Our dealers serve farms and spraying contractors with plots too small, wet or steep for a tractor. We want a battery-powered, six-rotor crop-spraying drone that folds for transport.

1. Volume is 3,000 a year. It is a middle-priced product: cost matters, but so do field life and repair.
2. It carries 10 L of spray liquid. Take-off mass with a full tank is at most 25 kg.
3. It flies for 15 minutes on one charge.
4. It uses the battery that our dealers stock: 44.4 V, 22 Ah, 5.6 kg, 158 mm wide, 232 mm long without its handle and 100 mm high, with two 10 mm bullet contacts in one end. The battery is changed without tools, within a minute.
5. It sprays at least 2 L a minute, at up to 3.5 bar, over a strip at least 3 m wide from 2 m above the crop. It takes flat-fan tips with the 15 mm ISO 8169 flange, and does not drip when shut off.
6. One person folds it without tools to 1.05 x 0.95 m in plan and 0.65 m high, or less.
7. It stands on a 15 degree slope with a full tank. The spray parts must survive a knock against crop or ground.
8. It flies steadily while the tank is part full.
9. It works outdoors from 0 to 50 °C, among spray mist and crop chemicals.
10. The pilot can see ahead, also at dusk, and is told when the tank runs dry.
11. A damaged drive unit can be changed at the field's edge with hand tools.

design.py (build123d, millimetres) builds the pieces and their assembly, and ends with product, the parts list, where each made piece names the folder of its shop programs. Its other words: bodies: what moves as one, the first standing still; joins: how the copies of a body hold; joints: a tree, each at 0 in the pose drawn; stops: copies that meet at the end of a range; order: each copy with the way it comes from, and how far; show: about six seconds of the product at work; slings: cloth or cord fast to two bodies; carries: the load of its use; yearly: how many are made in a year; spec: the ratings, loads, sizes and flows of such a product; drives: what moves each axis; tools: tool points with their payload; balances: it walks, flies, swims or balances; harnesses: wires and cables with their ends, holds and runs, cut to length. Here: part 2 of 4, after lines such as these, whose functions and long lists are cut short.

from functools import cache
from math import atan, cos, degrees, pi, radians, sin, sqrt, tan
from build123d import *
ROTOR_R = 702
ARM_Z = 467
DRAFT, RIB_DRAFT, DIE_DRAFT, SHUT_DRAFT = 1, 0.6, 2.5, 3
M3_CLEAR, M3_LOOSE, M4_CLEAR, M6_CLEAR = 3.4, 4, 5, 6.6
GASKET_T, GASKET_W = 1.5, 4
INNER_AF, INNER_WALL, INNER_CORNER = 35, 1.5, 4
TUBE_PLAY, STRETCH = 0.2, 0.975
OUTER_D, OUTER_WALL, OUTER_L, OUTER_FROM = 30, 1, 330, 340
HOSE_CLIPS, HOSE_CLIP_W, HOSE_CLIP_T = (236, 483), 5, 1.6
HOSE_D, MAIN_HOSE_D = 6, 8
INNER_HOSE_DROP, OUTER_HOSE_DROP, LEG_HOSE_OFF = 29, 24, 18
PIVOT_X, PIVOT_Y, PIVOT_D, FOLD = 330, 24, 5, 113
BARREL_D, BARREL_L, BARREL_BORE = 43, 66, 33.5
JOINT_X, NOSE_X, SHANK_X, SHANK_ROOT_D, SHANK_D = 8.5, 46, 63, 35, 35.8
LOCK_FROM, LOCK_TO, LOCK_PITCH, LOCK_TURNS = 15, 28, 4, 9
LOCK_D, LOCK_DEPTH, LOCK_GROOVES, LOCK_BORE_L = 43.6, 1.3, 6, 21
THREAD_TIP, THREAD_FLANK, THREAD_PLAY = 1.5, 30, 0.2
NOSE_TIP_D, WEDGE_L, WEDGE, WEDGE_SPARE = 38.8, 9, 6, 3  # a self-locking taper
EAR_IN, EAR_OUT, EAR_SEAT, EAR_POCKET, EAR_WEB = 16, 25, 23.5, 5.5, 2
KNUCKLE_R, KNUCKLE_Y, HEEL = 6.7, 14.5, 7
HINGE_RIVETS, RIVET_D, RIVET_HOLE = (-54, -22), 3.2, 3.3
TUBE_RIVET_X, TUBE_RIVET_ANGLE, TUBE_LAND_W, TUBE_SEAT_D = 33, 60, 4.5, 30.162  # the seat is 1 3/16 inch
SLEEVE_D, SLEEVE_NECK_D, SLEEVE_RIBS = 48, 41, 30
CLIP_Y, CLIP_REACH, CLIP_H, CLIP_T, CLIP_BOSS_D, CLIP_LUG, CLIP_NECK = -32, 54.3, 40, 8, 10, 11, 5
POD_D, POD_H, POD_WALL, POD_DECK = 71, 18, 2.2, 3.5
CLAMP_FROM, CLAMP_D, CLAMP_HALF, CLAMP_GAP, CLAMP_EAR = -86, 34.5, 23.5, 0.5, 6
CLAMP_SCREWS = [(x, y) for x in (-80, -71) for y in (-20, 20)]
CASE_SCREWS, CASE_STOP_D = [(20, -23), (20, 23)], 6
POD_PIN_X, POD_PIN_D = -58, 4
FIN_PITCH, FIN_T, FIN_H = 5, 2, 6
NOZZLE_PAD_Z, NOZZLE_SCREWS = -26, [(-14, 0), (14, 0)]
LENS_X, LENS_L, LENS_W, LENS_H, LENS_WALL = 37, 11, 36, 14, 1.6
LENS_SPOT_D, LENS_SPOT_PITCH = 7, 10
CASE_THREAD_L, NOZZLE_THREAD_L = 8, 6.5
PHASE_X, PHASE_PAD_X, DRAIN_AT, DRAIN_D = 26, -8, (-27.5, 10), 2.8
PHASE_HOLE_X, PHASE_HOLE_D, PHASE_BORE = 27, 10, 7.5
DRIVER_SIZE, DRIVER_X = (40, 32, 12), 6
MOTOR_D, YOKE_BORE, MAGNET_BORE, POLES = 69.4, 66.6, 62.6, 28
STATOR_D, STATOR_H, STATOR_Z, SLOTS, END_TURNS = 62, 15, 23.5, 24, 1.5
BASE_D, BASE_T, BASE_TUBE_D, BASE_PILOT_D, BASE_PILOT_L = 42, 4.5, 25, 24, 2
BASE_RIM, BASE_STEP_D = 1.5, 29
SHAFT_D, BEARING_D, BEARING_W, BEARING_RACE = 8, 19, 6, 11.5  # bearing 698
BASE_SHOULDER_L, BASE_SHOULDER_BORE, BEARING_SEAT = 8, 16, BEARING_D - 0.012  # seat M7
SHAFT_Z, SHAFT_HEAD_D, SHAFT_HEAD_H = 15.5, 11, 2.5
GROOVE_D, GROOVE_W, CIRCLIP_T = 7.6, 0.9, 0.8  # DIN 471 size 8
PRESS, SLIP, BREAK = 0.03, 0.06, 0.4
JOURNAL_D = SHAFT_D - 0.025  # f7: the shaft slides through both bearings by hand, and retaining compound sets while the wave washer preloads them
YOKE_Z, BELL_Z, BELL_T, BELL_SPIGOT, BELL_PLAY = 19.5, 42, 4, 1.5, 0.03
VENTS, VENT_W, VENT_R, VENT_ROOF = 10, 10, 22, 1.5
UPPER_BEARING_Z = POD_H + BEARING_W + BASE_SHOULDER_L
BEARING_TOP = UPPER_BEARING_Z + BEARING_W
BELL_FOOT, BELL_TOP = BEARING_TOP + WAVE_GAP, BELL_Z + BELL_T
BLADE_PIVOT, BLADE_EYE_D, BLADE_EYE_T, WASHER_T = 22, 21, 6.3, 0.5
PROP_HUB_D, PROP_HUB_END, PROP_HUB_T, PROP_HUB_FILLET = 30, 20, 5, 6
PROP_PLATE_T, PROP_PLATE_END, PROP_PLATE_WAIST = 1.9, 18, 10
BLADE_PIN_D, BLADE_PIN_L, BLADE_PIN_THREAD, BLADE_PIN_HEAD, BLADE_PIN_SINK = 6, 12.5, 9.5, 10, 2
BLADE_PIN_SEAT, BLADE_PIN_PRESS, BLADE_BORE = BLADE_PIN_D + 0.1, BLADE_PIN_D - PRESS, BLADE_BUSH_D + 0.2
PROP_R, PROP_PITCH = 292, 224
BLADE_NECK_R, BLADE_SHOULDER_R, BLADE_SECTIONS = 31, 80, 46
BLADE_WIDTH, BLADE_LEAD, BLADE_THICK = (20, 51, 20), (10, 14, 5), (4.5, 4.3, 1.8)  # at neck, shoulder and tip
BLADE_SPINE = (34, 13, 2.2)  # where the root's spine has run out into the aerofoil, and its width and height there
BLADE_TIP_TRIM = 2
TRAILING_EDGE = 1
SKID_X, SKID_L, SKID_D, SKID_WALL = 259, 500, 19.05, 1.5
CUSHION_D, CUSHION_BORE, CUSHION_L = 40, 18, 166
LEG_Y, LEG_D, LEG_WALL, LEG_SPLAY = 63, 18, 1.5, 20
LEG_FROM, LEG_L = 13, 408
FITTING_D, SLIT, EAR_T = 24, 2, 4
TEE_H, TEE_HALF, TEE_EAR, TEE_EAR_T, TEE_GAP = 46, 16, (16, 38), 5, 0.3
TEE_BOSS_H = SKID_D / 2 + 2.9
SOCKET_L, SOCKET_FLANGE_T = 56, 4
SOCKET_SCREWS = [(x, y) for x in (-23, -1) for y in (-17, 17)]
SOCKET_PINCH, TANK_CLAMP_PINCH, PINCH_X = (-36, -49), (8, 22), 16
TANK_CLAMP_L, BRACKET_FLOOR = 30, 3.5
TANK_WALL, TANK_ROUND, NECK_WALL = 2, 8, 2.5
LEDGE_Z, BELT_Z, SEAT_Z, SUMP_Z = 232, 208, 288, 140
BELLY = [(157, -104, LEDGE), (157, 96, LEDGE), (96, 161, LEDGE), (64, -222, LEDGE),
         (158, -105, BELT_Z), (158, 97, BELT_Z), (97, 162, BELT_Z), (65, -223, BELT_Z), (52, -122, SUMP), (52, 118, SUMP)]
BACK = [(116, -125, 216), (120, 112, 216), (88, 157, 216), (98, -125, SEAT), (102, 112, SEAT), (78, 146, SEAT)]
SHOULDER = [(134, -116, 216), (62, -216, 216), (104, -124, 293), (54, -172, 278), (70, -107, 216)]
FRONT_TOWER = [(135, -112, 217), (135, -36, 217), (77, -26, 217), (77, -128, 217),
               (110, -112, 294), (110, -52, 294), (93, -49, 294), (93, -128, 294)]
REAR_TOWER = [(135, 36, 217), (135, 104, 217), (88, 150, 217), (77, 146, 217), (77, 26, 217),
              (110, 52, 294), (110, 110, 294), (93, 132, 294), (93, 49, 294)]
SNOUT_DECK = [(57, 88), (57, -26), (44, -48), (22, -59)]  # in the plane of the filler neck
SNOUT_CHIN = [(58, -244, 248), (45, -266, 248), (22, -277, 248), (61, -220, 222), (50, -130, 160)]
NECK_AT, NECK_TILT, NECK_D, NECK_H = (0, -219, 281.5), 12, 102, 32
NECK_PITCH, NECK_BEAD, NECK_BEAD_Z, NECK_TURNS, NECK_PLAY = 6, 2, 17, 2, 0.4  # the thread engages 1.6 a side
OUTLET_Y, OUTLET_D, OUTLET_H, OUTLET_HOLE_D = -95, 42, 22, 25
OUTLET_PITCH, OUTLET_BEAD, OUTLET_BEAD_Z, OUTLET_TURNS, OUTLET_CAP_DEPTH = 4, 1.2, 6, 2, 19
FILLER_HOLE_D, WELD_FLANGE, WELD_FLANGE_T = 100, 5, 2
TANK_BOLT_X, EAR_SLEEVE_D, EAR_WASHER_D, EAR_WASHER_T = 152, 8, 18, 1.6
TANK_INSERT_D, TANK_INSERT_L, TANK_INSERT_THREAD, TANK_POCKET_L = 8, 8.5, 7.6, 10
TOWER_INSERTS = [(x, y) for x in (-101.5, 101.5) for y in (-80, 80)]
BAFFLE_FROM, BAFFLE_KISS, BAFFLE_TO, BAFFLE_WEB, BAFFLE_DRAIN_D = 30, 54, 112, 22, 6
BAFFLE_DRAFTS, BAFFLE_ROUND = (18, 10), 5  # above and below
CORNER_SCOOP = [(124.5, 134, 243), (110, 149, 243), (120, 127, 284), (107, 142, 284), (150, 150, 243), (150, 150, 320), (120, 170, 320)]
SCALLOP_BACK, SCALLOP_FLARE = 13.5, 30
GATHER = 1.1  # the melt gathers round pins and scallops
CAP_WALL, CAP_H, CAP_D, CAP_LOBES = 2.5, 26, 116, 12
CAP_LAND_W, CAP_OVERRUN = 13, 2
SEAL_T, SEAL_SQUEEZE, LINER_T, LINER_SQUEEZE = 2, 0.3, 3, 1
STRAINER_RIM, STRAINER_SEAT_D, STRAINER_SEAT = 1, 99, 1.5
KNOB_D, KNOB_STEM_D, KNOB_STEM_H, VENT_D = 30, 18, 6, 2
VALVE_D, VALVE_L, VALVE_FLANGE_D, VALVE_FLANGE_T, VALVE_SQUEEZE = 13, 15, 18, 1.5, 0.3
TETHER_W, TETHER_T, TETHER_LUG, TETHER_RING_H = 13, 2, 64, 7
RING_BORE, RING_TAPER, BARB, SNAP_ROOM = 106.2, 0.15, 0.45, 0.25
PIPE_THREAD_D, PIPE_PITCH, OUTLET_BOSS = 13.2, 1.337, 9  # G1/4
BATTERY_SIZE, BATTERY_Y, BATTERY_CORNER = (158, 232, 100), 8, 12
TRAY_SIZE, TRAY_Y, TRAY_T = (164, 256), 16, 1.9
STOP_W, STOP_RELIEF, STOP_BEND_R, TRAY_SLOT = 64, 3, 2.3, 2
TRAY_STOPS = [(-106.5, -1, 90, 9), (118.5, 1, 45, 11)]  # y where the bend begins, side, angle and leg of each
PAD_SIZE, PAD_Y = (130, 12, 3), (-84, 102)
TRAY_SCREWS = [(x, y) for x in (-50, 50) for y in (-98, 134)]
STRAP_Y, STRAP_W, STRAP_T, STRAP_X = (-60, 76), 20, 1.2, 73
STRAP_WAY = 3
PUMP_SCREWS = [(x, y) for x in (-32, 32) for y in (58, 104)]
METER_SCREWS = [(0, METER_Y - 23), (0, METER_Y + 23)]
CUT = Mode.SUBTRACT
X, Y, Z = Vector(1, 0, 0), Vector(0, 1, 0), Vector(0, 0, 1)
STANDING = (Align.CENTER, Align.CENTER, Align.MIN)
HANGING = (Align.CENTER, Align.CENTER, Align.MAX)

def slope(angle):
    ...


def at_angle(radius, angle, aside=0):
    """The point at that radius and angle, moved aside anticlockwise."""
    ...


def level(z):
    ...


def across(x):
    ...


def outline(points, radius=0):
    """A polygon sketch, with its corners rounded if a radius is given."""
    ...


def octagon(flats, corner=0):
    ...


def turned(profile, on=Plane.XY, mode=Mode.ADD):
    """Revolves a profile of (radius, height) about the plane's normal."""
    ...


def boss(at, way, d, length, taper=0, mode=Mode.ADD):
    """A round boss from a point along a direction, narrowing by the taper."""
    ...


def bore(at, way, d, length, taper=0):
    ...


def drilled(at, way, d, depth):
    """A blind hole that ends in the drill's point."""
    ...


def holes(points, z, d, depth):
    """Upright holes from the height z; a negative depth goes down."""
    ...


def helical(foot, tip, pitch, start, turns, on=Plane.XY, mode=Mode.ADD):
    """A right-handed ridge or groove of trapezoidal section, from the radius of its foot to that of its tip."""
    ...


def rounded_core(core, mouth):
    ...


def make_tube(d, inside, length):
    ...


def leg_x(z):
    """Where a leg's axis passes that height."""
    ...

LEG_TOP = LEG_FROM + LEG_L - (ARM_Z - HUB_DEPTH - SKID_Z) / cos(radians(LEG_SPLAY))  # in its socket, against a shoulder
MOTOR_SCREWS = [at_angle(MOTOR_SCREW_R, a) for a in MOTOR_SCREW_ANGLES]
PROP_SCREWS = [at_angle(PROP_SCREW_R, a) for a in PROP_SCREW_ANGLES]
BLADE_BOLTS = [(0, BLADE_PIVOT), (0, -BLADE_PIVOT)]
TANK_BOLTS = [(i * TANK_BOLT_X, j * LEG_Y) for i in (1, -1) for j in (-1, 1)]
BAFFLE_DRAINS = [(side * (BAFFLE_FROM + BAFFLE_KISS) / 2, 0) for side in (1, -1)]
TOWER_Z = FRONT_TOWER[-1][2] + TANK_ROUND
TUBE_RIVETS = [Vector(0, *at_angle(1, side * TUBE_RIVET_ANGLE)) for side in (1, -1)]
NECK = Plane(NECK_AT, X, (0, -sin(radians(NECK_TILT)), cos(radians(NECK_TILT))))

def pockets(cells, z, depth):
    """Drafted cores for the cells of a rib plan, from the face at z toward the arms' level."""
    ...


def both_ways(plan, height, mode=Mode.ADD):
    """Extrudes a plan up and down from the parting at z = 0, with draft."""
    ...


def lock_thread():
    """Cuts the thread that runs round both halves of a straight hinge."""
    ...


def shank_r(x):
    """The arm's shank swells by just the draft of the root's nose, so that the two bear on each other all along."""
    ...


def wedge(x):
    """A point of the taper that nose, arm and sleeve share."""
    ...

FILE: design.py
def hinge_arm_socket():
    """The seat of the 30 mm tube as cored, and the short way for the cable. Its three lands are bored to guide the tube; the glue lies between them."""
    floor, seat = OUTER_FROM - PIVOT_X, OUTER_D / 2 + TUBE_PLAY
    with BuildPart() as room:
        turned([(0, JOINT_X), (OUTER_D / 2 - 1.2, JOINT_X), (OUTER_D / 2 - 1, floor), (seat, floor),
                (seat + 2 * SHANK_X * slope(RIB_DRAFT), floor + 2 * SHANK_X), (0, floor + 2 * SHANK_X)], Plane.YZ)
        for way in (*TUBE_RIVETS, -Y):
            with BuildSketch(Plane(X * SHANK_X + way * OUTER_D / 2, X + way * slope(RIB_DRAFT), way - X * slope(RIB_DRAFT))):
                Rectangle(4 * SHANK_X, TUBE_LAND_W)
            extrude(amount=3, taper=-45, mode=CUT)
    return room.part


@cache
def hinge_arm_blank():
    heel = [(x, PIVOT_Y + y) for x, y in (at_angle(HEEL, 180 - FOLD), at_angle(HEEL, 180 - FOLD, -10))]
    with BuildSketch() as knuckle:
        with Locations((0, PIVOT_Y)):
            Circle(KNUCKLE_R)
        add(outline([(0, PIVOT_Y + KNUCKLE_R - 0.1), *heel, (heel[1][0], KNUCKLE_Y), (JOINT_X - 2, KNUCKLE_Y), (-1, PIVOT_Y - KNUCKLE_R + 0.2)]))
    core = outline([(4, 18.3), (9.8, 17.5), (9.8, 25), (5.2, 26.8)])
    with BuildPart() as half:
        turned([(0, JOINT_X), (BARREL_D / 2, JOINT_X), (LOCK_D / 2, JOINT_X + 1), (LOCK_D / 2, LOCK_TO - 1), (SHANK_D / 2 - 1, LOCK_TO + 2),
                (SHANK_D / 2 - 1, NOSE_X - WEDGE_L - 0.5), wedge(NOSE_X - WEDGE_L), wedge(NOSE_X), (0, NOSE_X + 1)], Plane((0, 0, 0), -Y, X))
        lock_thread()
        split(bisect_by=Plane((0, 0.3, 0), z_dir=Y))
        turned([(0, JOINT_X), (shank_r(JOINT_X), JOINT_X), (shank_r(NOSE_X), NOSE_X), (SHANK_D / 2, SHANK_X), (0, SHANK_X)], Plane.YZ)
        both_ways(knuckle.sketch, EAR_IN - TUBE_PLAY)
        for side in (1, -1):
            add(pockets(core.faces(), side * EAR_IN, EAR_IN - 1.2), mode=CUT)
            bore((0, PIVOT_Y, side * EAR_IN), Z * -side, PIVOT_D - 0.4, EAR_IN, DRAFT)
        add(hinge_arm_socket(), mode=CUT)
    return half.part


def make_hinge_arm():
    with BuildPart() as half:
        add(hinge_arm_blank())
        holes([(0, PIVOT_Y)], -EAR_IN, PIVOT_D + 0.1, 2 * EAR_IN)
        drilled(X * SHANK_X, -X, TUBE_SEAT_D, PIVOT_X + SHANK_X - OUTER_FROM)
        for way in TUBE_RIVETS:
            bore(X * TUBE_RIVET_X, way, RIVET_HOLE, SHANK_D)
    return half.part


def make_outer_tube():
    """It begins at x = 0. Its three holes, drilled in one jig, clock the pod to the hinge."""
    with BuildPart() as tube:
        add(Plane.YZ * make_tube(OUTER_D, OUTER_D - 2 * OUTER_WALL, OUTER_L))
        for way in TUBE_RIVETS:
            bore(X * (PIVOT_X + TUBE_RIVET_X - OUTER_FROM), way, RIVET_HOLE, OUTER_D)
        bore(X * (ROTOR_R + POD_PIN_X - OUTER_FROM), Z, POD_PIN_D + 0.1, OUTER_D)
    return tube.part


LOCK_BORE = LOCK_D - 2 * (LOCK_DEPTH - THREAD_PLAY)


@cache
def lock_sleeve_blank():
    """Its mouth is at z = 0. As drawn, its taper has closed the root's nose on the arm's shank; it can go 3 further, for wear, before its taper ends."""
    cone, length = NOSE_X - LOCK_FROM, SHANK_X - LOCK_FROM
    taper = [(r, x - LOCK_FROM) for r, x in (wedge(NOSE_X + WEDGE_SPARE), wedge(NOSE_X - WEDGE_L - 0.5))]
    with BuildPart() as sleeve:
        turned([(LOCK_BORE / 2 - 0.08, 0), (SLEEVE_D / 2 + 0.5, 0), (SLEEVE_D / 2 - 0.5, cone + 3),
                (SLEEVE_NECK_D / 2 + 0.5, cone + 7), (SLEEVE_NECK_D / 2, length), (SHANK_D / 2 + 0.15, length),
                (SHANK_D / 2 + 0.3, cone + WEDGE_SPARE + 1), *taper])
        with BuildSketch():
            with PolarLocations(SLEEVE_D / 2, SLEEVE_RIBS):
                Rectangle(2.8, 2.8)
        extrude(amount=cone, taper=DRAFT)
    return sleeve.part


def make_lock_sleeve():
    with BuildPart() as sleeve:
        add(lock_sleeve_blank())
        bore((0, 0, 0), Z, LOCK_BORE, LOCK_BORE_L)
        helical(LOCK_BORE / 2 - 0.3, LOCK_BORE / 2 + LOCK_DEPTH, LOCK_PITCH, -LOCK_PITCH, LOCK_GROOVES, mode=CUT)
    return sleeve.part


@cache
def arm_clip_blank():
    """It lies flat: the bolt runs along y, and the jaws point along x."""
    jaw = OUTER_D / 2
    with BuildSketch() as plan:
        add(outline([(0, -CLIP_H / 2), (8, -CLIP_H / 2), (32, -13), (CLIP_REACH - 8, -15), (CLIP_REACH - 8, 15), (32, 13), (8, CLIP_H / 2), (0, CLIP_H / 2)]))
        with Locations((CLIP_REACH, 0)):
            Circle(jaw + 4)
            add(outline([(6, -17), (19, -20), (19, 20), (6, 17)]))
            Circle(jaw + 0.15, mode=CUT)
            add(outline([(0, -13.8), (9, -13.8), (20, -17), (20, 17), (9, 13.8), (0, 13.8)]), mode=CUT)
        fillet(plan.vertices().filter_by(lambda v: v.X > 1), 1)
    with BuildSketch() as grid:
        add(outline([(8, -CLIP_H / 2 + 2), (32, -11.2), (43, -13), (43, 13), (32, 11.2), (8, CLIP_H / 2 - 2)]))
        with Locations((6.5, 0)):
            Rectangle(3, CLIP_H - 4)
            Rectangle(3, 2 * CLIP_LUG + 4, mode=CUT)
        with Locations((22, 0)), GridLocations(6, 0, 4, 1):
            Rectangle(1.8, CLIP_H, mode=CUT)
        with GridLocations(0, 8.6, 1, 2):
            Rectangle(2 * CLIP_REACH, 1.8, mode=CUT)
        with Locations((CLIP_REACH, 0)):
            Circle(jaw + 3, mode=CUT)
    with BuildPart() as clip:
        both_ways(plan.sketch, CLIP_T / 2)
        boss((0, -CLIP_H / 2, 0), Y, CLIP_BOSS_D, CLIP_H)
        for side in (1, -1):
            add(pockets(grid.faces(), side * CLIP_T / 2, CLIP_T / 2 - 1), mode=CUT)
        Box(CLIP_BOSS_D + 1.4, 2 * CLIP_LUG + 0.1, CLIP_BOSS_D, mode=CUT)
    return clip.part


def make_arm_clip():
    with BuildPart() as clip:
        add(arm_clip_blank())
        bore((0, 0, 0), Y, 4 + TUBE_PLAY, CLIP_H)
        bore((0, 0, 0), -Y, 4, CLIP_H)
    return clip.part


def make_hose_clip(tube, hose, drop, eight_sided=False):
    """A soft band stretched over a tube, with an eye for the hose at x = drop."""
    with BuildPart() as clip:
        with BuildSketch():
            Rectangle(drop, 2 * HOSE_CLIP_T, align=(Align.MIN, Align.CENTER))
            if eight_sided:
                add(octagon(tube + 2 * HOSE_CLIP_T, INNER_CORNER + HOSE_CLIP_T))
                add(octagon(tube * STRETCH, INNER_CORNER), mode=CUT)
            else:
                Circle(tube / 2 + HOSE_CLIP_T)
                Circle(tube * STRETCH / 2, mode=CUT)
            with Locations((drop, 0)):
                Circle(hose / 2 + HOSE_CLIP_T + 0.4)
                Circle(hose / 2, mode=CUT)
        extrude(amount=HOSE_CLIP_W / 2, both=True)
    return clip.part


def make_inner_hose_clip():
    return make_hose_clip(INNER_AF, HOSE_D, INNER_HOSE_DROP, eight_sided=True)


def make_outer_hose_clip():
    return make_hose_clip(OUTER_D, HOSE_D, OUTER_HOSE_DROP)


def make_leg_hose_clip():
    return make_hose_clip(LEG_D, MAIN_HOSE_D, LEG_HOSE_OFF)


# Drive pods

def pod_half(floor):
    """What mount and case have in common: a round cup with half of the finned tube clamp; the rim lies a little short of the tube's axis."""
    inside = POD_D / 2 - POD_WALL
    with BuildPart() as room:
        boss((0, 0, 0), Z, 2 * inside, POD_H - floor, DIE_DRAFT)
        fillet(room.edges().sort_by(Axis.Z)[-1], 1.5)
        for x, y in CASE_SCREWS:
            bore((x, y, 0), Z, 6.5, POD_H, -DIE_DRAFT)
    with BuildPart() as half:
        boss((CLAMP_FROM, 0, 0), X, CLAMP_D, -CLAMP_FROM - 20)
        with BuildSketch():
            with Locations((CLAMP_FROM + 10, 0)):
                RectangleRounded(21, 2 * CLAMP_HALF + 1, 2)
        extrude(amount=CLAMP_EAR, taper=DIE_DRAFT)
        with BuildPart():
            with BuildSketch():
                with Locations((-49, 0)), GridLocations(FIN_PITCH, 0, 6, 1):
                    Rectangle(FIN_T + 0.6, 2 * CLAMP_HALF)
            extrude(amount=10, taper=DIE_DRAFT)
        split(bisect_by=Plane((CLAMP_FROM, 0, 0), z_dir=(1, 0, -slope(DIE_DRAFT))))
        turned([(0, 0), (POD_D / 2, 0), (POD_D / 2 - 0.75, POD_H - 1), (POD_D / 2 - 1.75, POD_H), (0, POD_H)])
        with BuildSketch():
            with Locations((LENS_X - 10, 0)):
                RectangleRounded(20, LENS_W + 4, 1.2)
        extrude(amount=LENS_H + 1, taper=DIE_DRAFT)
        add(room.part, mode=CUT)
        split(bisect_by=level(CLAMP_GAP))
        bore((CLAMP_FROM - 1, 0, 0), X, OUTER_D, -CLAMP_FROM - 24)
        for x, y in CASE_SCREWS:
            boss((x, y, CLAMP_GAP), -Z, CASE_STOP_D, CLAMP_GAP, 10)  # the case screws draw metal on metal, and only the clamp screws load the tube
    return half.part


@cache
def motor_mount_blank():
    with BuildPart() as mount:
        add(pod_half(POD_DECK))
        hood = [(LENS_X - 2, -LENS_W / 2 - 1), (LENS_X + LENS_L + 1, -LENS_W / 2 + 1), (LENS_X + LENS_L + 1, LENS_W / 2 - 1), (LENS_X - 2, LENS_W / 2 + 1)]
        with BuildPart():
            extrude(outline(hood, 1.5), LENS_H, taper=DIE_DRAFT)
            split(bisect_by=Plane((LENS_X + LENS_L, 0, 5), z_dir=(1, 0, 2)), keep=Keep.BOTTOM)
            split(bisect_by=level(CLAMP_GAP))
        with BuildSketch():
            with Locations((LENS_X + 4, 0)):
                RectangleRounded(8.6, LENS_W - 7, 2)
        extrude(amount=5.5, taper=5, mode=CUT)
        with BuildSketch(Plane((0, 0, POD_H), X, -Z)):
            Circle(BASE_PILOT_D / 2 - 0.5)
        extrude(amount=POD_DECK + 1, taper=5, mode=CUT)
        boss((POD_PIN_X, 0, OUTER_D / 2 + 0.2), -Z, POD_PIN_D, OUTER_WALL + 0.6, DIE_DRAFT)  # in the tube's hole, it keeps the pod upright and on the arm
    return mount.part


def make_motor_mount():
    with BuildPart() as mount:
        add(motor_mount_blank())
        holes([(0, 0)], POD_H, BASE_PILOT_D, -POD_DECK)
        holes(MOTOR_SCREWS, POD_H, M3_CLEAR, -POD_DECK)
        holes([(PHASE_HOLE_X, 0)], POD_H, PHASE_HOLE_D, -POD_DECK - 2)
        holes(CLAMP_SCREWS, 0, M3_CLEAR, CLAMP_EAR)
        holes(CASE_SCREWS, 0, 3, CASE_THREAD_L)
        holes(CASE_SCREWS, 0, 2.5, CASE_THREAD_L + 1.3)
    return mount.part


@cache
def controller_case_blank():
    """It lies open side down, as the mount does, and is turned over about x in the pod."""
    with BuildSketch(level(POD_H)) as fins:
        for x in range(-6 * FIN_PITCH, 7 * FIN_PITCH, FIN_PITCH):
            with Locations((x, 0)):
                Rectangle(FIN_T, 2 * sqrt((POD_D / 2 - POD_WALL) ** 2 - (abs(x) + FIN_T / 2) ** 2))
        with Locations(*[(x, 1.2 * y) for x, y in CASE_SCREWS]):
            Rectangle(14, 20, mode=CUT)
    with BuildPart() as case:
        add(pod_half(POD_WALL))
        extrude(fins.sketch, FIN_H, taper=DIE_DRAFT)
        for x, y in NOZZLE_SCREWS:
            boss((x, y, POD_H), Z, 7.5, -NOZZLE_PAD_Z - POD_H, DIE_DRAFT)
        with BuildSketch():
            with Locations((LENS_X - 3, 0)):
                Rectangle(12, 24)
        extrude(amount=LENS_H - 2, taper=DIE_DRAFT, mode=CUT)
        bore((*DRAIN_AT, POD_H), -Z, DRAIN_D, POD_WALL, 5)
    return case.part


def make_controller_case():
    with BuildPart() as case:
        add(controller_case_blank())
        holes(CLAMP_SCREWS, 0, 3, CLAMP_EAR)
        holes(CASE_SCREWS, 0, M3_CLEAR, POD_H)
        holes(NOZZLE_SCREWS, -NOZZLE_PAD_Z, 3, -NOZZLE_THREAD_L)
        holes(NOZZLE_SCREWS, -NOZZLE_PAD_Z, 2.5, -NOZZLE_THREAD_L - 1.3)
    return case.part


def make_pod_gasket():
    """It keeps spray out of the seam, squeezed by a third between the stops. The controller is potted, and the pod drained."""
    with BuildPart() as gasket:
        with BuildSketch():
            Circle(POD_D / 2 - 0.1)
            Circle(POD_D / 2 - GASKET_W, mode=CUT)
            with Locations(*CASE_SCREWS):
                Circle(CASE_STOP_D / 2 + 1.8)
                Circle(CASE_STOP_D / 2, mode=CUT)
            Rectangle(POD_D, OUTER_D + TUBE_PLAY, align=(Align.MAX, Align.CENTER), mode=CUT)
        extrude(amount=GASKET_T)
    return gasket.part


def lens_body(inset=0):
    with BuildPart() as body:
        with BuildSketch():
            RectangleRounded(LENS_W - 2 * inset, LENS_H - 2 * inset, 4 - inset)
        extrude(amount=LENS_L - inset, taper=6)
    return body.part


def make_lamp_lens():
    with BuildPart() as lens:
        add(lens_body())
        add(rounded_core(lens_body(LENS_WALL).solid(), 0), mode=CUT)
        for x in (-LENS_SPOT_PITCH, 0, LENS_SPOT_PITCH):
            boss((x, 0, LENS_L), Z, LENS_SPOT_D, 0.6, 65)
    return lens.part


def make_motor_controller():
    """A potted block; its tongue carries the position lamp, and backs the gasket across the case's window."""
    with BuildPart() as block:
        with Locations((DRIVER_X, 0, 0)):
            Box(*DRIVER_SIZE, align=STANDING)
        with Locations((LENS_X - 6, 0, 5)):
            Box(12, 20, DRIVER_SIZE[2] - 5, align=STANDING)
        with Locations((LENS_X - 3.5, 0, 4)):
            Box(5.6, 22.6, POD_H - POD_WALL - CLAMP_GAP - 4, align=STANDING)
    return block.part


def make_motor_base():
    """Heights are those of the pod. A bearing goes in from each end, and the shoulder between them holds the rotor both ways."""
    pilot, tube, foot, top = (BASE_PILOT_D - SLIP) / 2, (BASE_TUBE_D - SLIP) / 2, POD_H - BASE_PILOT_L, BEARING_TOP + BASE_RIM
    seat, shoulder = BEARING_SEAT / 2, BASE_SHOULDER_BORE / 2
    with BuildPart() as base:
        turned([(seat + BREAK, foot), (pilot - BREAK, foot), (pilot, foot + BREAK), (pilot, POD_H), (BASE_D / 2, POD_H),
                (BASE_D / 2, POD_H + BASE_T), (BASE_STEP_D / 2, POD_H + BASE_T), (BASE_STEP_D / 2, STATOR_Z), (tube, STATOR_Z),
                (tube, top - BREAK), (tube - BREAK, top), (seat + BREAK, top), (seat, top - BREAK), (seat, UPPER_BEARING_Z),
                (shoulder, UPPER_BEARING_Z), (shoulder, POD_H + BEARING_W), (seat, POD_H + BEARING_W), (seat, foot + BREAK)])
        holes(MOTOR_SCREWS, POD_H, 3, BASE_T)
    return base.part


def make_stator():
    with BuildPart() as stator:
        with BuildSketch():
            Circle(STATOR_D / 2)
            with PolarLocations(STATOR_D / 2 - 4, SLOTS, start_angle=180 / SLOTS):
                Rectangle(10, 2, mode=CUT)
            Circle(BASE_TUBE_D / 2, mode=CUT)
        extrude(amount=STATOR_H)
        with BuildSketch(level(-END_TURNS)):
            with PolarLocations(PHASE_X, SLOTS):
                Rectangle(7, 5.2)
        extrude(amount=STATOR_H + 2 * END_TURNS)
    return stator.part


def make_magnet_ring():
    with BuildPart() as ring:
        with BuildSketch(level(STATOR_Z - YOKE_Z)):
            Circle(YOKE_BORE / 2 + 0.5)
            Circle(MAGNET_BORE / 2, mode=CUT)
            with PolarLocations(MAGNET_BORE / 2, POLES):
                Rectangle(8, 1.2, mode=CUT)
        extrude(amount=STATOR_H)
        add(make_tube(MOTOR_D, YOKE_BORE, BELL_Z - YOKE_Z))
    return ring.part


def make_bell():
    """Its top is shut against spray. The vanes between the channels beneath it are a centrifugal fan, which draws air up through the windings."""
    spigot, race = (YOKE_BORE - BELL_PLAY) / 2, BEARING_RACE / 2 - 0.25
    with BuildPart() as bell:
        turned([(SHAFT_D / 2, BELL_FOOT), (race, BELL_FOOT), (race, BELL_Z - BELL_SPIGOT), (spigot - BREAK, BELL_Z - BELL_SPIGOT),
                (spigot, BELL_Z - BELL_SPIGOT + BREAK), (spigot, BELL_Z), (MOTOR_D / 2, BELL_Z), (MOTOR_D / 2, BELL_TOP - 1),
                (MOTOR_D / 2 - 1, BELL_TOP), (SHAFT_D / 2, BELL_TOP)])
        holes(PROP_SCREWS, BELL_TOP, 3, -BELL_T - BELL_SPIGOT)
        with BuildSketch(level(BELL_TOP - VENT_ROOF)):
            with PolarLocations(MOTOR_D / 2, VENTS):
                SlotCenterToCenter(MOTOR_D - 2 * VENT_R, VENT_W)
        extrude(amount=-BELL_T - BELL_SPIGOT, mode=CUT)
    return bell.part


def make_motor_shaft():
    r, seat, head = JOURNAL_D / 2, (SHAFT_D + PRESS) / 2, (SHAFT_HEAD_D - SLIP) / 2
    groove, top = POD_H - GROOVE_W, BELL_TOP + SHAFT_HEAD_H
    with BuildPart() as shaft:
        turned([(0, SHAFT_Z), (r - BREAK, SHAFT_Z), (r, SHAFT_Z + BREAK), (r, groove), (GROOVE_D / 2, groove), (GROOVE_D / 2, POD_H),
                (r, POD_H), (r, BELL_FOOT - BREAK), (seat, BELL_FOOT), (seat, BELL_TOP), (head, BELL_TOP),
                (head, top - BREAK), (head - BREAK, top), (0, top)])
    return shaft.part


def make_circlip():
    with BuildPart() as clip:
        add(make_tube(BEARING_RACE - 0.5, GROOVE_D, CIRCLIP_T))
        Box(GROOVE_D, 1.5, CIRCLIP_T, align=(Align.MIN, Align.CENTER, Align.MIN), mode=CUT)
    return clip.part


# Propellers

def make_propeller_hub():
    with BuildPart() as hub:
        with BuildSketch() as plan:
            SlotCenterToCenter(2 * BLADE_PIVOT, PROP_HUB_END, rotation=90)
            Circle(PROP_HUB_D / 2)
            fillet([v for v in plan.vertices() if 1 < abs(v.Y) < PROP_HUB_D / 2], PROP_HUB_FILLET)
        extrude(amount=PROP_HUB_T)
        holes([(0, 0)], 0, SHAFT_HEAD_D, PROP_HUB_T)
        holes(PROP_SCREWS, 0, M3_CLEAR, PROP_HUB_T)
        holes(BLADE_BOLTS, 0, BLADE_PIN_PRESS, PROP_HUB_T)
        holes(BLADE_BOLTS, 0, BLADE_PIN_HEAD + 1, BLADE_PIN_SINK)
    return hub.part


def make_propeller_plate():
    with BuildPart() as plate:
        with BuildSketch() as plan:
            Rectangle(PROP_PLATE_WAIST, 2 * BLADE_PIVOT)
            with Locations(*BLADE_BOLTS):
                Circle(PROP_PLATE_END / 2)
            fillet([v for v in plan.vertices() if abs(v.Y) < BLADE_PIVOT - 1], PROP_HUB_FILLET)
        extrude(amount=PROP_PLATE_T)
        holes(BLADE_BOLTS, 0, BLADE_PIN_SEAT, PROP_PLATE_T)
    return plate.part


def make_blade_pin():
    """A sleeve nut, pressed into the hub, that takes the blade's pull of 2 kN in double shear. Its bolt clamps plate, steel bush and hub, all metal;
    the blade turns on the bush, and a wave washer sets its friction."""
    with BuildPart() as pin:
        Cylinder(BLADE_PIN_HEAD / 2, BLADE_PIN_SINK - 0.3, align=HANGING)
        Cylinder(BLADE_PIN_D / 2, BLADE_PIN_L, align=STANDING)
        holes([(0, 0)], BLADE_PIN_L, 4, -BLADE_PIN_THREAD)
        with BuildSketch():
            RegularPolygon(1.5, 6, major_radius=False)
        extrude(amount=-BLADE_PIN_SINK, mode=CUT)
    return pin.part


def blade_rows():
    """Sections at even steps: radius, leading edge ahead of the pivot line, width in plan, pitch angle, thickness."""
    rows = []
    for k in range(BLADE_SECTIONS):
        radius = BLADE_NECK_R + (PROP_R - BLADE_NECK_R) * k / (BLADE_SECTIONS - 1)
        flare = sin(pi / 2 * min((radius - BLADE_NECK_R) / (BLADE_SHOULDER_R - BLADE_NECK_R), 1)) ** 2
        out = (radius - BLADE_SHOULDER_R) / (PROP_R - BLADE_SHOULDER_R)
        lead, width, thick = (neck + flare * (wide + (tip - wide) * out - neck) for neck, wide, tip in (BLADE_LEAD, BLADE_WIDTH, BLADE_THICK))
        trim = BLADE_TIP_TRIM * (k == BLADE_SECTIONS - 1)
        rows.append((radius, lead - trim, width - 2 * trim, flare * degrees(atan(PROP_PITCH / (2 * pi * max(radius, BLADE_SHOULDER_R)))), thick))
    return rows


def camber_point(row, part, hand):
    """The point of a blade section's mean line at that part of its chord; hand is 1 for anticlockwise."""
    radius, lead, width, pitch, _ = row
    y = lead - part * width
    arch = 0.16 * width * part * (1 - part) * min(pitch / 7, 1)
    return Vector(radius - BLADE_PIVOT, hand * y, y * slope(pitch) + arch)


def blade_section(row, hand):
    def skin(part, side):
        half = 1.3 * (row[4] - TRAILING_EDGE / 3) * sqrt(part) * (1 - part) + TRAILING_EDGE / 2 * part
        return camber_point(row, part, hand) + Z * side * half

    stations = (0.01, 0.05, 0.15, 0.33, 0.55, 0.8, 1)
    points = [skin(p, 1) for p in reversed(stations)] + [skin(0, 0)] + [skin(p, -1) for p in stations]
    steps = [-sqrt(p) for p in reversed(stations)] + [0] + [sqrt(p) for p in stations]
    return Face(Wire([Edge.make_spline(points, parameters=steps), Edge.make_line(points[-1], points[0])]))


def make_blade(hand):
    """The eye runs out into the aerofoil in a long wedge, with no step."""
    def section(x, width, height):
        half, edge = width / 2, width / 2 - height / 2 * slope(DRAFT)
        return across(x) * outline([(half, 0), (edge, height / 2), (-edge, height / 2), (-half, 0), (-edge, -height / 2), (edge, -height / 2)])

    with BuildSketch() as eye:
        Circle(BLADE_EYE_D / 2)
        Rectangle(BLADE_EYE_D, BLADE_EYE_D, align=(Align.MIN, Align.CENTER))
    flat = BLADE_EYE_D / 2 + 0.5
    with BuildPart() as blade:
        both_ways(eye.sketch, BLADE_EYE_T / 2)
        split(bisect_by=across(flat), keep=Keep.BOTTOM)
        loft([section(flat, BLADE_EYE_D, BLADE_EYE_T), section(*BLADE_SPINE)], ruled=True)
        loft([blade_section(row, hand) for row in blade_rows()])
        holes([(0, 0)], -BLADE_EYE_T / 2, BLADE_BORE, BLADE_EYE_T)
    return blade.part


def make_blade_ccw():
    return make_blade(1)


def make_blade_cw():
    return make_blade(-1)


# Landing gear

def splayed(z=0):
    """A level plane as seen from a fitting whose z axis runs up the leg."""
    return Plane.XY.rotated((0, LEG_SPLAY, 0)).offset(z)

def pinch_collar(start, length, way):
    """A drafted collar round the leg, with the ear for its pinch screws on the outer side."""
    boss((0, 0, start), way, FITTING_D + 1, length, RIB_DRAFT)
    with BuildSketch(Plane((PINCH_X - 2, 0, start), X, way)) as ear:
        RectangleRounded(14, SLIT + 2 * EAR_T + 1, 2)
    extrude(ear.sketch, length, taper=RIB_DRAFT)


def pinch_slit():
    Box(2 * PINCH_X, SLIT, 2 * SOCKET_L, align=(Align.MIN, Align.CENTER, Align.CENTER), mode=CUT)


def pinch_holes(heights, top=SOCKET_L):
    """The seat of the leg, and the cross holes through the ears."""
    drilled((0, 0, -SOCKET_L), Z, LEG_D, SOCKET_L + top)
    for z in heights:
        bore((PINCH_X, -FITTING_D, z), Y, M3_CLEAR, 2 * FITTING_D)


@cache
def leg_socket_blank():
    """The origin is where the leg's axis meets the hub's underside."""
    with BuildSketch() as flange:
        with Locations((-8, 0)):
            RectangleRounded(42, 46, 6)
    with BuildPart() as socket:
        pinch_collar(10, SOCKET_L + 10, -Z)
        split(bisect_by=splayed(), keep=Keep.BOTTOM)
        with BuildPart():
            extrude(Plane((0, 0, 14), X, -Z) * flange.sketch, 30, taper=DRAFT)
            split(bisect_by=splayed(), keep=Keep.BOTTOM)
            split(bisect_by=splayed(-SOCKET_FLANGE_T))
        with BuildPart():
            with BuildSketch(Plane((-17, 0, 10), X, -Z)):
                Rectangle(20, 3.5)
            extrude(amount=50, taper=RIB_DRAFT)
            split(bisect_by=splayed(), keep=Keep.BOTTOM)
            split(bisect_by=Plane((-26, 0, 4), z_dir=(2.5, 0, 1)))
        bore((0, 0, -SOCKET_L), Z, LEG_D - 0.3, SOCKET_L + LEG_TOP, RIB_DRAFT)
        bore((0, 0, LEG_TOP), Z, LEG_D - 2 * LEG_WALL, SOCKET_L, DRAFT)
        pinch_slit()
    return socket.part


def make_leg_socket():
    with BuildPart() as socket:
        add(leg_socket_blank())
        pinch_holes(SOCKET_PINCH, LEG_TOP)
        with BuildSketch(splayed()):
            with Locations(*SOCKET_SCREWS):
                Circle(M3_CLEAR / 2)
        extrude(amount=-SOCKET_FLANGE_T, mode=CUT)
    return socket.part


BRACKET_BOLT_X = TANK_BOLT_X - leg_x(LEDGE_Z)


@cache
def tank_clamp_blank():
    """The origin is where the leg's axis passes the level of the tank's ledge. The bracket's cheeks trap the nut."""
    with BuildPart() as clamp:
        with BuildSketch(level(-10)):
            with Locations((-19, 0)):
                RectangleRounded(28, 17, 2)
        extrude(amount=TANK_CLAMP_L + 8, taper=DRAFT)
        split(bisect_by=Plane(splayed().from_local_coords((BRACKET_BOLT_X - 8, 0, 0)), z_dir=splayed().x_dir))
        with BuildPart(mode=CUT):
            with BuildSketch(Plane((-28, 0, TANK_CLAMP_L), X, -Z)):
                Rectangle(30, 11)
            extrude(amount=TANK_CLAMP_L, taper=DRAFT)
            split(bisect_by=splayed(BRACKET_FLOOR))
        pinch_collar(-10, TANK_CLAMP_L + 10, Z)
        split(bisect_by=splayed())
        bore((0, 0, TANK_CLAMP_L), -Z, LEG_D - 0.3, 2 * TANK_CLAMP_L, RIB_DRAFT)
        pinch_slit()
    return clamp.part


def make_tank_clamp():
    with BuildPart() as clamp:
        add(tank_clamp_blank())
        pinch_holes(TANK_CLAMP_PINCH)
        bore(splayed().from_local_coords((BRACKET_BOLT_X, 0, 0)), splayed().z_dir, M6_CLEAR, BRACKET_FLOOR)
    return clamp.part


def make_skid_tee_half():
    """It lies on its parting: the skid runs along x and the leg along y."""
    ear_x, ear_y = TEE_EAR
    barrel = TEE_BOSS_H - 0.2
    with BuildPart() as half:
        boss((-TEE_HALF, 0, 0), X, 2 * barrel, 2 * TEE_HALF)
        boss((0, 0, 0), Y, FITTING_D, TEE_H)
        with BuildSketch():
            with Locations((0, ear_y)):
                SlotCenterToCenter(2 * ear_x, 10)
            add(outline([(-TEE_HALF + 1, 10), (TEE_HALF - 1, 10), (10, 24), (-10, 24)]))
        extrude(amount=TEE_EAR_T + TEE_GAP, taper=DRAFT)
        boss((0, 0, 0), Z, 9, TEE_BOSS_H, DIE_DRAFT)
        split(bisect_by=level(TEE_GAP))
        for origin, way in (((TEE_HALF, 0, 0), X), ((-TEE_HALF, 0, 0), -X)):
            with BuildPart(mode=CUT):
                with BuildSketch(Plane(origin, z_dir=way + Z * slope(DIE_DRAFT))):
                    Circle(barrel + 3)
                extrude(amount=2)
        split(bisect_by=Plane((0, TEE_H, 0), z_dir=Y + Z * slope(DIE_DRAFT)), keep=Keep.BOTTOM)
        bore((-TEE_HALF, 0, 0), X, SKID_D, 2 * TEE_HALF)
        with BuildPart(mode=CUT):
            boss((0, LEG_FROM - 1, 0), Y, LEG_D, TEE_H)
            split(bisect_by=Plane((0, LEG_FROM, LEG_D / 2), z_dir=Y - Z * slope(DIE_DRAFT)))
        bore((0, 0, 0), Y, LEG_D - 2 * LEG_WALL, TEE_H)
        holes([(0, 0), (ear_x, ear_y), (-ear_x, ear_y)], 0, M3_CLEAR, FITTING_D)
    return half.part


def make_skid():
    with BuildPart() as skid:
        with Locations((0, 0, -SKID_L / 2)):
            add(make_tube(SKID_D, SKID_D - 2 * SKID_WALL, SKID_L))
        for z in (LEG_Y, -LEG_Y):
            bore((-SKID_D, 0, z), X, M3_CLEAR, 2 * SKID_D)
    return skid.part


def make_skid_cushion():
    return make_tube(CUSHION_D, CUSHION_BORE, CUSHION_L)


def make_skid_plug():
    spigot = SKID_D / 2 - SKID_WALL + 0.3
    with BuildPart() as plug:
        Cylinder(CUSHION_D / 2 - 0.2, 5, align=STANDING)
        fillet(plug.edges().sort_by(Axis.Z)[-1], 3)
        turned([(spigot - 3, 0), (spigot, 0), (spigot, -11), (spigot - 1, -12), (spigot - 3, -12)])
    return plug.part


# Tank

def rounded_block(corners, radius):
    with BuildPart() as block:
        ConvexPolyhedron(corners)
        offset(amount=radius, kind=Kind.ARC)
    return block.part


def scallop_plan(grow):
    """A flared notch round a tank bolt, open toward x."""
    back, mouth = -SCALLOP_BACK - grow, 40
    half = -back * slope(45 - SCALLOP_FLARE / 2)
    wide = half + (mouth - back) * slope(SCALLOP_FLARE)
    with BuildSketch() as plan:
        add(outline([(back, -half), (mouth, -wide), (mouth, wide), (back, half)]))
        fillet(plan.vertices().group_by(Axis.X)[0], -back - 2)
    return plan.sketch


def scallops(inset=0):
    """From below, they pinch both walls into a solid ear under each clamp."""
    with BuildPart() as notches:
        for x, y in TANK_BOLTS:
            extrude(Plane((x, y, SUMP_Z), X * x, Z) * scallop_plan(GATHER * inset), LEDGE_Z - SUMP_Z - 2 * TANK_WALL + 2 * inset, taper=DIE_DRAFT)
    return notches.part


def strap_ways(inset=0):
    """Two shallow grooves in which the straps pass under the battery plate."""
    with BuildPart() as grooves:
        with BuildSketch(level(SEAT_Z - STRAP_WAY - inset)):
            with Locations(*[(0, y) for y in STRAP_Y]):
                RectangleRounded(2 * STRAP_X + 4 + GATHER * inset, STRAP_W + 6 + GATHER * inset, 3 + inset / 2)
        extrude(amount=STRAP_WAY + inset + 0.5, taper=-40)
    return grooves.part


def baffles(inset=0):
    """A hollow fin from under the battery plate, and two from the belly, weld together at the belt.
    They make a bulkhead across the tank against sloshing, with a gap at the sump through which it drains."""
    upper, lower = (Z, SEAT_Z - BELT_Z, BAFFLE_DRAFTS[0]), (-Z, BELT_Z - SUMP_Z, BAFFLE_DRAFTS[1])
    with BuildPart() as fins:
        for start, end, (way, depth, draft) in ((-BAFFLE_KISS, BAFFLE_KISS, upper), (BAFFLE_FROM, BAFFLE_TO, lower), (-BAFFLE_TO, -BAFFLE_FROM, lower)):
            half, tip = BAFFLE_WEB / 2 + inset * slope(45 - draft / 2), TANK_WALL - GATHER * inset
            with BuildSketch(mode=Mode.PRIVATE) as flank:
                Polygon((0, tip), (half, tip), (half + (depth + 2 - tip) * slope(draft), depth + 2), (0, depth + 2), align=None)
                fillet(flank.vertices().sort_by_distance((half, tip))[0], BAFFLE_ROUND - 1 + inset)
            for x, side in ((start + BAFFLE_WEB / 2, -1), (end - BAFFLE_WEB / 2, 1)):
                section = Plane((x, 0, BELT_Z), way.cross(X * -side), X * -side) * flank.sketch
                revolve(section, Axis((x, 0, 0), way), 180)
                extrude(section, end - start - BAFFLE_WEB, X * -side)
        if inset:
            with BuildSketch(level(BELT_Z)):
                with GridLocations(BAFFLE_FROM + BAFFLE_KISS - 1.5, 0, 2, 1):
                    SlotOverall(BAFFLE_KISS - BAFFLE_FROM + 2, BAFFLE_WEB - 0.5)
            extrude(amount=inset, both=True)  # the bead that the weld squeezes out
    return fins.part


def insert_pocket(inset, blunt):
    """The room for an insert and the melt that it drives ahead, or the blunt dome of wall that closes over it."""
    with BuildPart() as pocket:
        Cylinder(TANK_INSERT_D / 2 + GATHER * inset, 2 * (TANK_POCKET_L + GATHER * inset))
        if inset:
            fillet(pocket.edges().filter_by(GeomType.CIRCLE), blunt)
            foot = TANK_INSERT_D / 2 + 2 * inset + 1.2
            turned([(0, -foot), (foot, 0), (0, foot)])
    return pocket.part


@cache
def tank_body(inset=0):
    """The tank as a solid, or the room that lies inset under its skin."""
    radius, gathered = TANK_ROUND - inset, GATHER * inset
    snout = [tuple(NECK.from_local_coords((x, y, -TANK_ROUND))) for x, y in SNOUT_DECK] + SNOUT_CHIN
    outlet, r, edge = Plane((0, OUTLET_Y, SUMP_Z - OUTLET_H), X, Z), OUTLET_D / 2 - gathered, 1
    with BuildPart() as neck:
        turned([(0, inset), (r - edge, inset), (r, inset + edge), (r, OUTLET_H + 0.3 * inset), (r + 0.7 * inset + 1, OUTLET_H + inset + 1), (0, OUTLET_H + inset + 1)],
               Plane(outlet.origin, Y, Z))
        if not inset:
            helical(r - 0.3, r + OUTLET_BEAD, OUTLET_PITCH, OUTLET_BEAD_Z, OUTLET_TURNS, outlet)
    with BuildPart() as body:
        for corners in (BELLY, BACK, SHOULDER, snout):
            add(rounded_block(corners + [(-x, y, z) for x, y, z in corners], radius))
        for corners, rounding, mode in ((FRONT_TOWER, radius, Mode.ADD), (REAR_TOWER, radius, Mode.ADD), (CORNER_SCOOP, TANK_ROUND + inset, CUT)):
            for side in (1, -1):
                add(rounded_block([(side * x, y, z) for x, y, z in corners], rounding), mode=mode)
        add(neck.part)
        add(strap_ways(inset), mode=CUT)
        add(scallops(inset), mode=CUT)
        skin, fins = body.part.shell(), baffles(inset)
        add(fins, mode=CUT)
        mouths = body.edges(Select.LAST).filter_by(lambda edge: max(skin.distance_to(edge @ 0.5), Compound(fins.shells()).distance_to(edge @ 0.5)) < 0.01)
        fillet(mouths.filter_by_position(Axis.Z, 0, BELT_Z), TANK_WALL)
        fillet(mouths.filter_by_position(Axis.Z, BELT_Z, ARM_Z), BAFFLE_ROUND - inset)
        for points, z, blunt in ((TRAY_SCREWS, SEAT_Z, 2.5), (TOWER_INSERTS, TOWER_Z, 3.1), (PUMP_SCREWS + METER_SCREWS, SUMP_Z, 3.6)):
            pocket = insert_pocket(inset, blunt)
            with Locations(*[(x, y, z) for x, y in points]):
                add(pocket, mode=CUT)
    return body.part


def make_tank():
    with BuildPart() as tank:
        add(tank_body())
        add(tank_body(TANK_WALL), mode=CUT)
        bore(NECK.offset(1).origin, -NECK.z_dir, FILLER_HOLE_D, TANK_WALL + 2)
        holes(TANK_BOLTS, LEDGE_Z, EAR_SLEEVE_D + TUBE_PLAY, -2 * TANK_WALL)
        holes(BAFFLE_DRAINS, BELT_Z + TANK_WALL, BAFFLE_DRAIN_D, -2 * TANK_WALL)
        holes([(0, OUTLET_Y)], SUMP_Z - OUTLET_H, OUTLET_HOLE_D, TANK_WALL)
    return tank.part


def make_tank_insert():
    """Blind, so that no screw can reach the wall; its knurl and undercut are left off"""
    with BuildPart() as insert:
        Cylinder(TANK_INSERT_D / 2, TANK_INSERT_L, align=HANGING)
        holes([(0, 0)], 0, 4, -TANK_INSERT_THREAD)
    return insert.part


def make_filler_neck():
    """z = 0 lies on the tank; the spigot locates it for welding, and the tether's ring slides over the bead's 30 degree lead-in and snaps under it, with room to spare."""
    r, spigot, seat = NECK_D / 2, (FILLER_HOLE_D - TUBE_PLAY) / 2, RING_BORE / 2 - 0.05
    bead = WELD_FLANGE_T + TETHER_RING_H + SNAP_ROOM
    with BuildPart() as neck:
        turned([(0, -TANK_WALL), (spigot, -TANK_WALL), (spigot, 0), (r + WELD_FLANGE, 0), (r + WELD_FLANGE, WELD_FLANGE_T - 0.2),
                (seat + RING_TAPER, WELD_FLANGE_T), (seat, bead), (seat + BARB, bead + 0.15), (seat + BARB, bead + 0.6), (seat, bead + 1.4), (r, bead + 2.2),
                (r, NECK_H), (0, NECK_H)], Plane((0, 0, 0), Y, Z))
        helical(r - 0.3, r + NECK_BEAD, NECK_PITCH, NECK_BEAD_Z, NECK_TURNS)
        bore((0, 0, NECK_H), -Z, NECK_D - 2 * NECK_WALL, NECK_H + TANK_WALL, DRAFT)
        bore((0, 0, NECK_H), -Z, STRAINER_SEAT_D, STRAINER_SEAT)
    return neck.part


CAP_SEAT = NECK_H + LINER_T - LINER_SQUEEZE
CAP_CREST, CAP_BORE = NECK_D + 2 * NECK_PLAY, NECK_D + 2 * (NECK_BEAD + NECK_PLAY)
CAP_GROOVE_Z = NECK_BEAD_Z - CAP_SEAT - NECK_TURNS * NECK_PITCH
OUTLET_BORE = OUTLET_D + 2 * THREAD_PLAY
OUTLET_GROOVE_Z = SEAL_T - SEAL_SQUEEZE + OUTLET_BEAD_Z - OUTLET_PITCH


def stem_profile():
    """The cap's stem, with the bead that holds the vent knob."""
    r = KNOB_STEM_D / 2
    return [(r, 0), (r, KNOB_STEM_H - 2), (r + BARB, KNOB_STEM_H - 1.85), (r + BARB, KNOB_STEM_H - 1.2), (r, KNOB_STEM_H)]


@cache
def filler_cap_blank():
    """z = 0 is the inner face that presses the seal. The lands for the thread lie between the lobes, so that the wall stays even."""
    r, top, skirt = CAP_BORE / 2, CAP_WALL + 1, CAP_H - CAP_WALL - 1
    with BuildSketch(level(top)) as sectors:
        Circle(r - 5)
        Circle(KNOB_D / 2 + 3, mode=CUT)
        with PolarLocations(r / 2, 3, start_angle=270):
            Rectangle(r, TETHER_W, mode=CUT)
    with BuildPart() as core:
        with BuildSketch(level(-skirt)):
            with PolarLocations(r - 2, CAP_LOBES):
                Rectangle(8, 2 * pi * r / CAP_LOBES - CAP_LAND_W)
        extrude(amount=skirt, taper=DRAFT)
        boss((0, 0, -skirt), Z, CAP_BORE + 1, skirt, DRAFT, Mode.INTERSECT)
        boss((0, 0, -skirt), Z, CAP_CREST - 0.1, skirt, RIB_DRAFT)
    with BuildPart() as cap:
        turned([(0, -skirt), (r + CAP_WALL + 0.4, -skirt), (r + CAP_WALL - 0.3, top - 2), (r + CAP_WALL - 2.3, top), (0, top)])
        with BuildSketch(level(-skirt)):
            with PolarLocations(CAP_D / 2 - 11, CAP_LOBES):
                Circle(11)
        extrude(amount=CAP_H - 4, taper=DIE_DRAFT)
        add(core.part, mode=CUT)
        extrude(sectors.sketch, -1.5, mode=CUT)
        turned([(0, 0), *stem_profile(), (0, KNOB_STEM_H)], level(top))
        bore((0, 0, 0), Z, KNOB_STEM_D - 5, top + KNOB_STEM_H, DRAFT)
    return cap.part


def make_filler_cap():
    """Its thread is chased, as it is too deep to strip and the shop's moulds have no unscrewing core"""
    with BuildPart() as cap:
        add(filler_cap_blank())
        bore((0, 0, -LINER_SQUEEZE / 2), -Z, CAP_CREST, CAP_H)
        helical(CAP_CREST / 2 - 0.3, CAP_BORE / 2, NECK_PITCH, CAP_GROOVE_Z + CAP_OVERRUN, 2 * NECK_TURNS, Plane.XY.rotated((0, 0, 360 * CAP_OVERRUN / NECK_PITCH)), CUT)
    return cap.part


def make_vent_knob():
    """Snapped on the cap's stem, it keeps the tether's eye on, clamps the vent valve's flange and lets air in."""
    stem = KNOB_STEM_H - TETHER_T - 0.3
    depth = stem + VALVE_FLANGE_T - VALVE_SQUEEZE
    lip, groove = KNOB_STEM_D / 2 + 0.05, KNOB_STEM_D / 2 + BARB + 0.05
    with BuildPart() as knob:
        turned([(VENT_D / 2, depth), (groove - 0.1, depth), (groove, stem - 1.85), (lip, stem - 2), (lip, 0.7), (groove, 0),
                (KNOB_STEM_D / 2 + 2, 0), (KNOB_STEM_D / 2 + 2.2, depth), (KNOB_D / 2 - 2.2, depth), (KNOB_D / 2 - 2, 0), (KNOB_D / 2, 0),
                (KNOB_D / 2 - 0.2, depth + 1), (KNOB_D / 2 - 1.2, depth + 2), (VENT_D / 2, depth + 2)])
    return knob.part


def make_vent_valve():
    """A duckbill that hangs from its flange into the cap: air is drawn in through its slit, and liquid presses it shut."""
    def bill(wall):
        return Plane.XZ * outline([(-VALVE_D, 0), (-VALVE_D / 2 + wall, -VALVE_L / 3), (wall - 1.2, wall - VALVE_L), (1.2 - wall, wall - VALVE_L),
                                   (VALVE_D / 2 - wall, -VALVE_L / 3), (VALVE_D, 0), (0, VALVE_L)])

    with BuildPart() as valve:
        Cylinder(VALVE_FLANGE_D / 2, VALVE_FLANGE_T, align=STANDING)
        for wall, mode in ((0, Mode.ADD), (1, CUT)):
            with BuildPart(mode=mode):
                boss((0, 0, VALVE_FLANGE_T), -Z, VALVE_D - 2 * wall, VALVE_FLANGE_T + VALVE_L)
                extrude(bill(wall), VALVE_D, both=True, mode=Mode.INTERSECT)
    return valve.part


TETHER_PIN_Z = WELD_FLANGE_T + TETHER_RING_H / 2


def make_tether():
    """In the neck's frame: a rubber strap from the cap's stem round to the pin in the ring."""
    top = CAP_SEAT + CAP_WALL + 1
    bow = (top + TETHER_T - TETHER_PIN_Z + TETHER_T / 2) / 2
    with BuildPart() as tether:
        with BuildSketch(Plane.YZ):
            with Locations((-TETHER_LUG, top + TETHER_T - bow)):
                Circle(bow)
                Circle(bow - TETHER_T, mode=CUT)
                Rectangle(bow, 2 * bow, align=(Align.MIN, Align.CENTER), mode=CUT)
            with Locations((0, top)):
                Rectangle(TETHER_LUG, TETHER_T, align=(Align.MAX, Align.MIN))
            with Locations((-TETHER_LUG, TETHER_PIN_Z)):
                Circle(3.5)
                Circle(1.5, mode=CUT)
        extrude(amount=TETHER_W / 2, both=True)
        boss((0, 0, top), Z, KNOB_D - 1, TETHER_T)
        bore((0, 0, top), Z, KNOB_STEM_D + 0.5, TETHER_T)
    return tether.part


@cache
def tether_ring_blank():
    r = RING_BORE / 2
    with BuildPart() as ring:
        turned([(r + RING_TAPER, 0), (r + 3, 0), (r + 2.8, TETHER_RING_H), (r, TETHER_RING_H)])
        with BuildSketch():
            with Locations((0, -TETHER_LUG + 3)), GridLocations(TETHER_W + 3.6, 0, 2, 1):
                Rectangle(3.2, 15)
        extrude(amount=TETHER_RING_H, taper=RIB_DRAFT)
    return ring.part


def make_tether_ring():
    with BuildPart() as ring:
        add(tether_ring_blank())
        bore((-TETHER_W, -TETHER_LUG, TETHER_RING_H / 2), X, 3.2, 2 * TETHER_W)
    return ring.part


def make_filler_seal():
    """Closed-cell foam, soft enough for a hand to squeeze it on the neck's lip; it sticks in the cap by its rim."""
    return make_tube(CAP_CREST + 0.6, NECK_D - 10, LINER_T)


def make_strainer():
    """A basket that hangs by its rim inside the neck's lip; its mesh is drawn as a skin"""
    r = NECK_D / 2 - NECK_WALL - 0.3
    with BuildPart() as basket:
        turned([(0, -45), (r - 14, -45), (r, -4), (r, 0), (STRAINER_SEAT_D / 2 - 0.2, 0), (STRAINER_SEAT_D / 2 - 0.2, STRAINER_RIM),
                (r - 2, STRAINER_RIM), (r - 1, -4), (r - 14.7, -44), (0, -44)])
    return basket.part


@cache
def outlet_cap_blank():
    """z = 0 is the inner face that presses the seal."""
    r, rim = OUTLET_BORE / 2 + OUTLET_BEAD - 0.4, OUTLET_CAP_DEPTH
    with BuildPart() as cap:
        turned([(5.6, 0), (OUTLET_BORE / 2 - 0.3, 0), (OUTLET_BORE / 2 - 0.05, rim), (r + CAP_WALL + 0.2, rim), (r + CAP_WALL - 0.2, -2), (r + 1, -3),
                (10.2, -3), (10, -OUTLET_BOSS), (5.4, -OUTLET_BOSS)])
        with BuildSketch(Plane((0, 0, rim), X, -Z)):
            with PolarLocations(r + CAP_WALL, 12):
                Circle(1.5)
        extrude(amount=rim + 1, taper=DRAFT)
    return cap.part


def make_outlet_cap():
    """The boss takes a G1/4 fitting."""
    with BuildPart() as cap:
        add(outlet_cap_blank())
        turned([(0, SEAL_T), (OUTLET_BORE / 2, SEAL_T), (OUTLET_BORE / 2, OUTLET_CAP_DEPTH), (0, OUTLET_CAP_DEPTH)], Plane((0, 0, 0), Y, Z), CUT)
        helical(OUTLET_BORE / 2 - 0.3, OUTLET_BORE / 2 + OUTLET_BEAD, OUTLET_PITCH, OUTLET_GROOVE_Z, OUTLET_TURNS + 3, mode=CUT)
        bore((0, 0, 0), -Z, PIPE_THREAD_D, OUTLET_BOSS)
    return cap.part


def make_outlet_seal():
    return make_tube(OUTLET_D - 0.6, OUTLET_HOLE_D + 5, SEAL_T)


# Battery

def battery_plate_plan():
    """What stays flat, in the product's x and y; the stops are bent up in its two notches."""
    with BuildSketch() as plan:
        with Locations((0, TRAY_Y)):
            RectangleRounded(*TRAY_SIZE, 14)
        for side in (1, -1):
            with Locations((side * 34, BATTERY_Y)), GridLocations(0, 17, 1, 10):
                SlotOverall(48, 6, rotation=side * 35, mode=CUT)
            with Locations(*[(side * x, y) for x in (STRAP_X, STRAP_X - 9) for y in (*STRAP_Y, BATTERY_Y)]):
                SlotOverall(STRAP_W + 10, 3.5, rotation=90, mode=CUT)
        with Locations(*[(0, y) for y in (*STRAP_Y, BATTERY_Y)]):
            SlotOverall(STRAP_W + 10, 3.5, rotation=90, mode=CUT)
        with Locations(*[(0, y + side * 20) for y, side, _, _ in TRAY_STOPS]):
            Rectangle(STOP_W + 2 * STOP_RELIEF, 40, mode=CUT)
        with Locations(*TRAY_SCREWS[0::2]):
            Circle(M4_CLEAR / 2, mode=CUT)
        with Locations(*TRAY_SCREWS[1::2]):
            SlotCenterToCenter(TRAY_SLOT, M4_CLEAR, rotation=90, mode=CUT)
    return plan.sketch


def make_battery_plate():
    """The pack butts against the front stop. The straps keep it down before the rear one, a ramp over which its handle draws it out."""
    with BuildPart() as plate:
        extrude(battery_plate_plan(), TRAY_T)
        for y, side, angle, leg in TRAY_STOPS:
            root = Plane((0, y, TRAY_T / 2), X, Y * side) * Face.make_rect(STOP_W, TRAY_T)
            axis = Axis((0, y, TRAY_T + STOP_BEND_R), X * side)
            revolve(root, axis, angle)
            extrude(root.rotate(axis, angle), leg)
    return plate.part


def make_battery_pad():
    with BuildPart() as pad:
        Box(*PAD_SIZE, align=STANDING)
    return pad.part
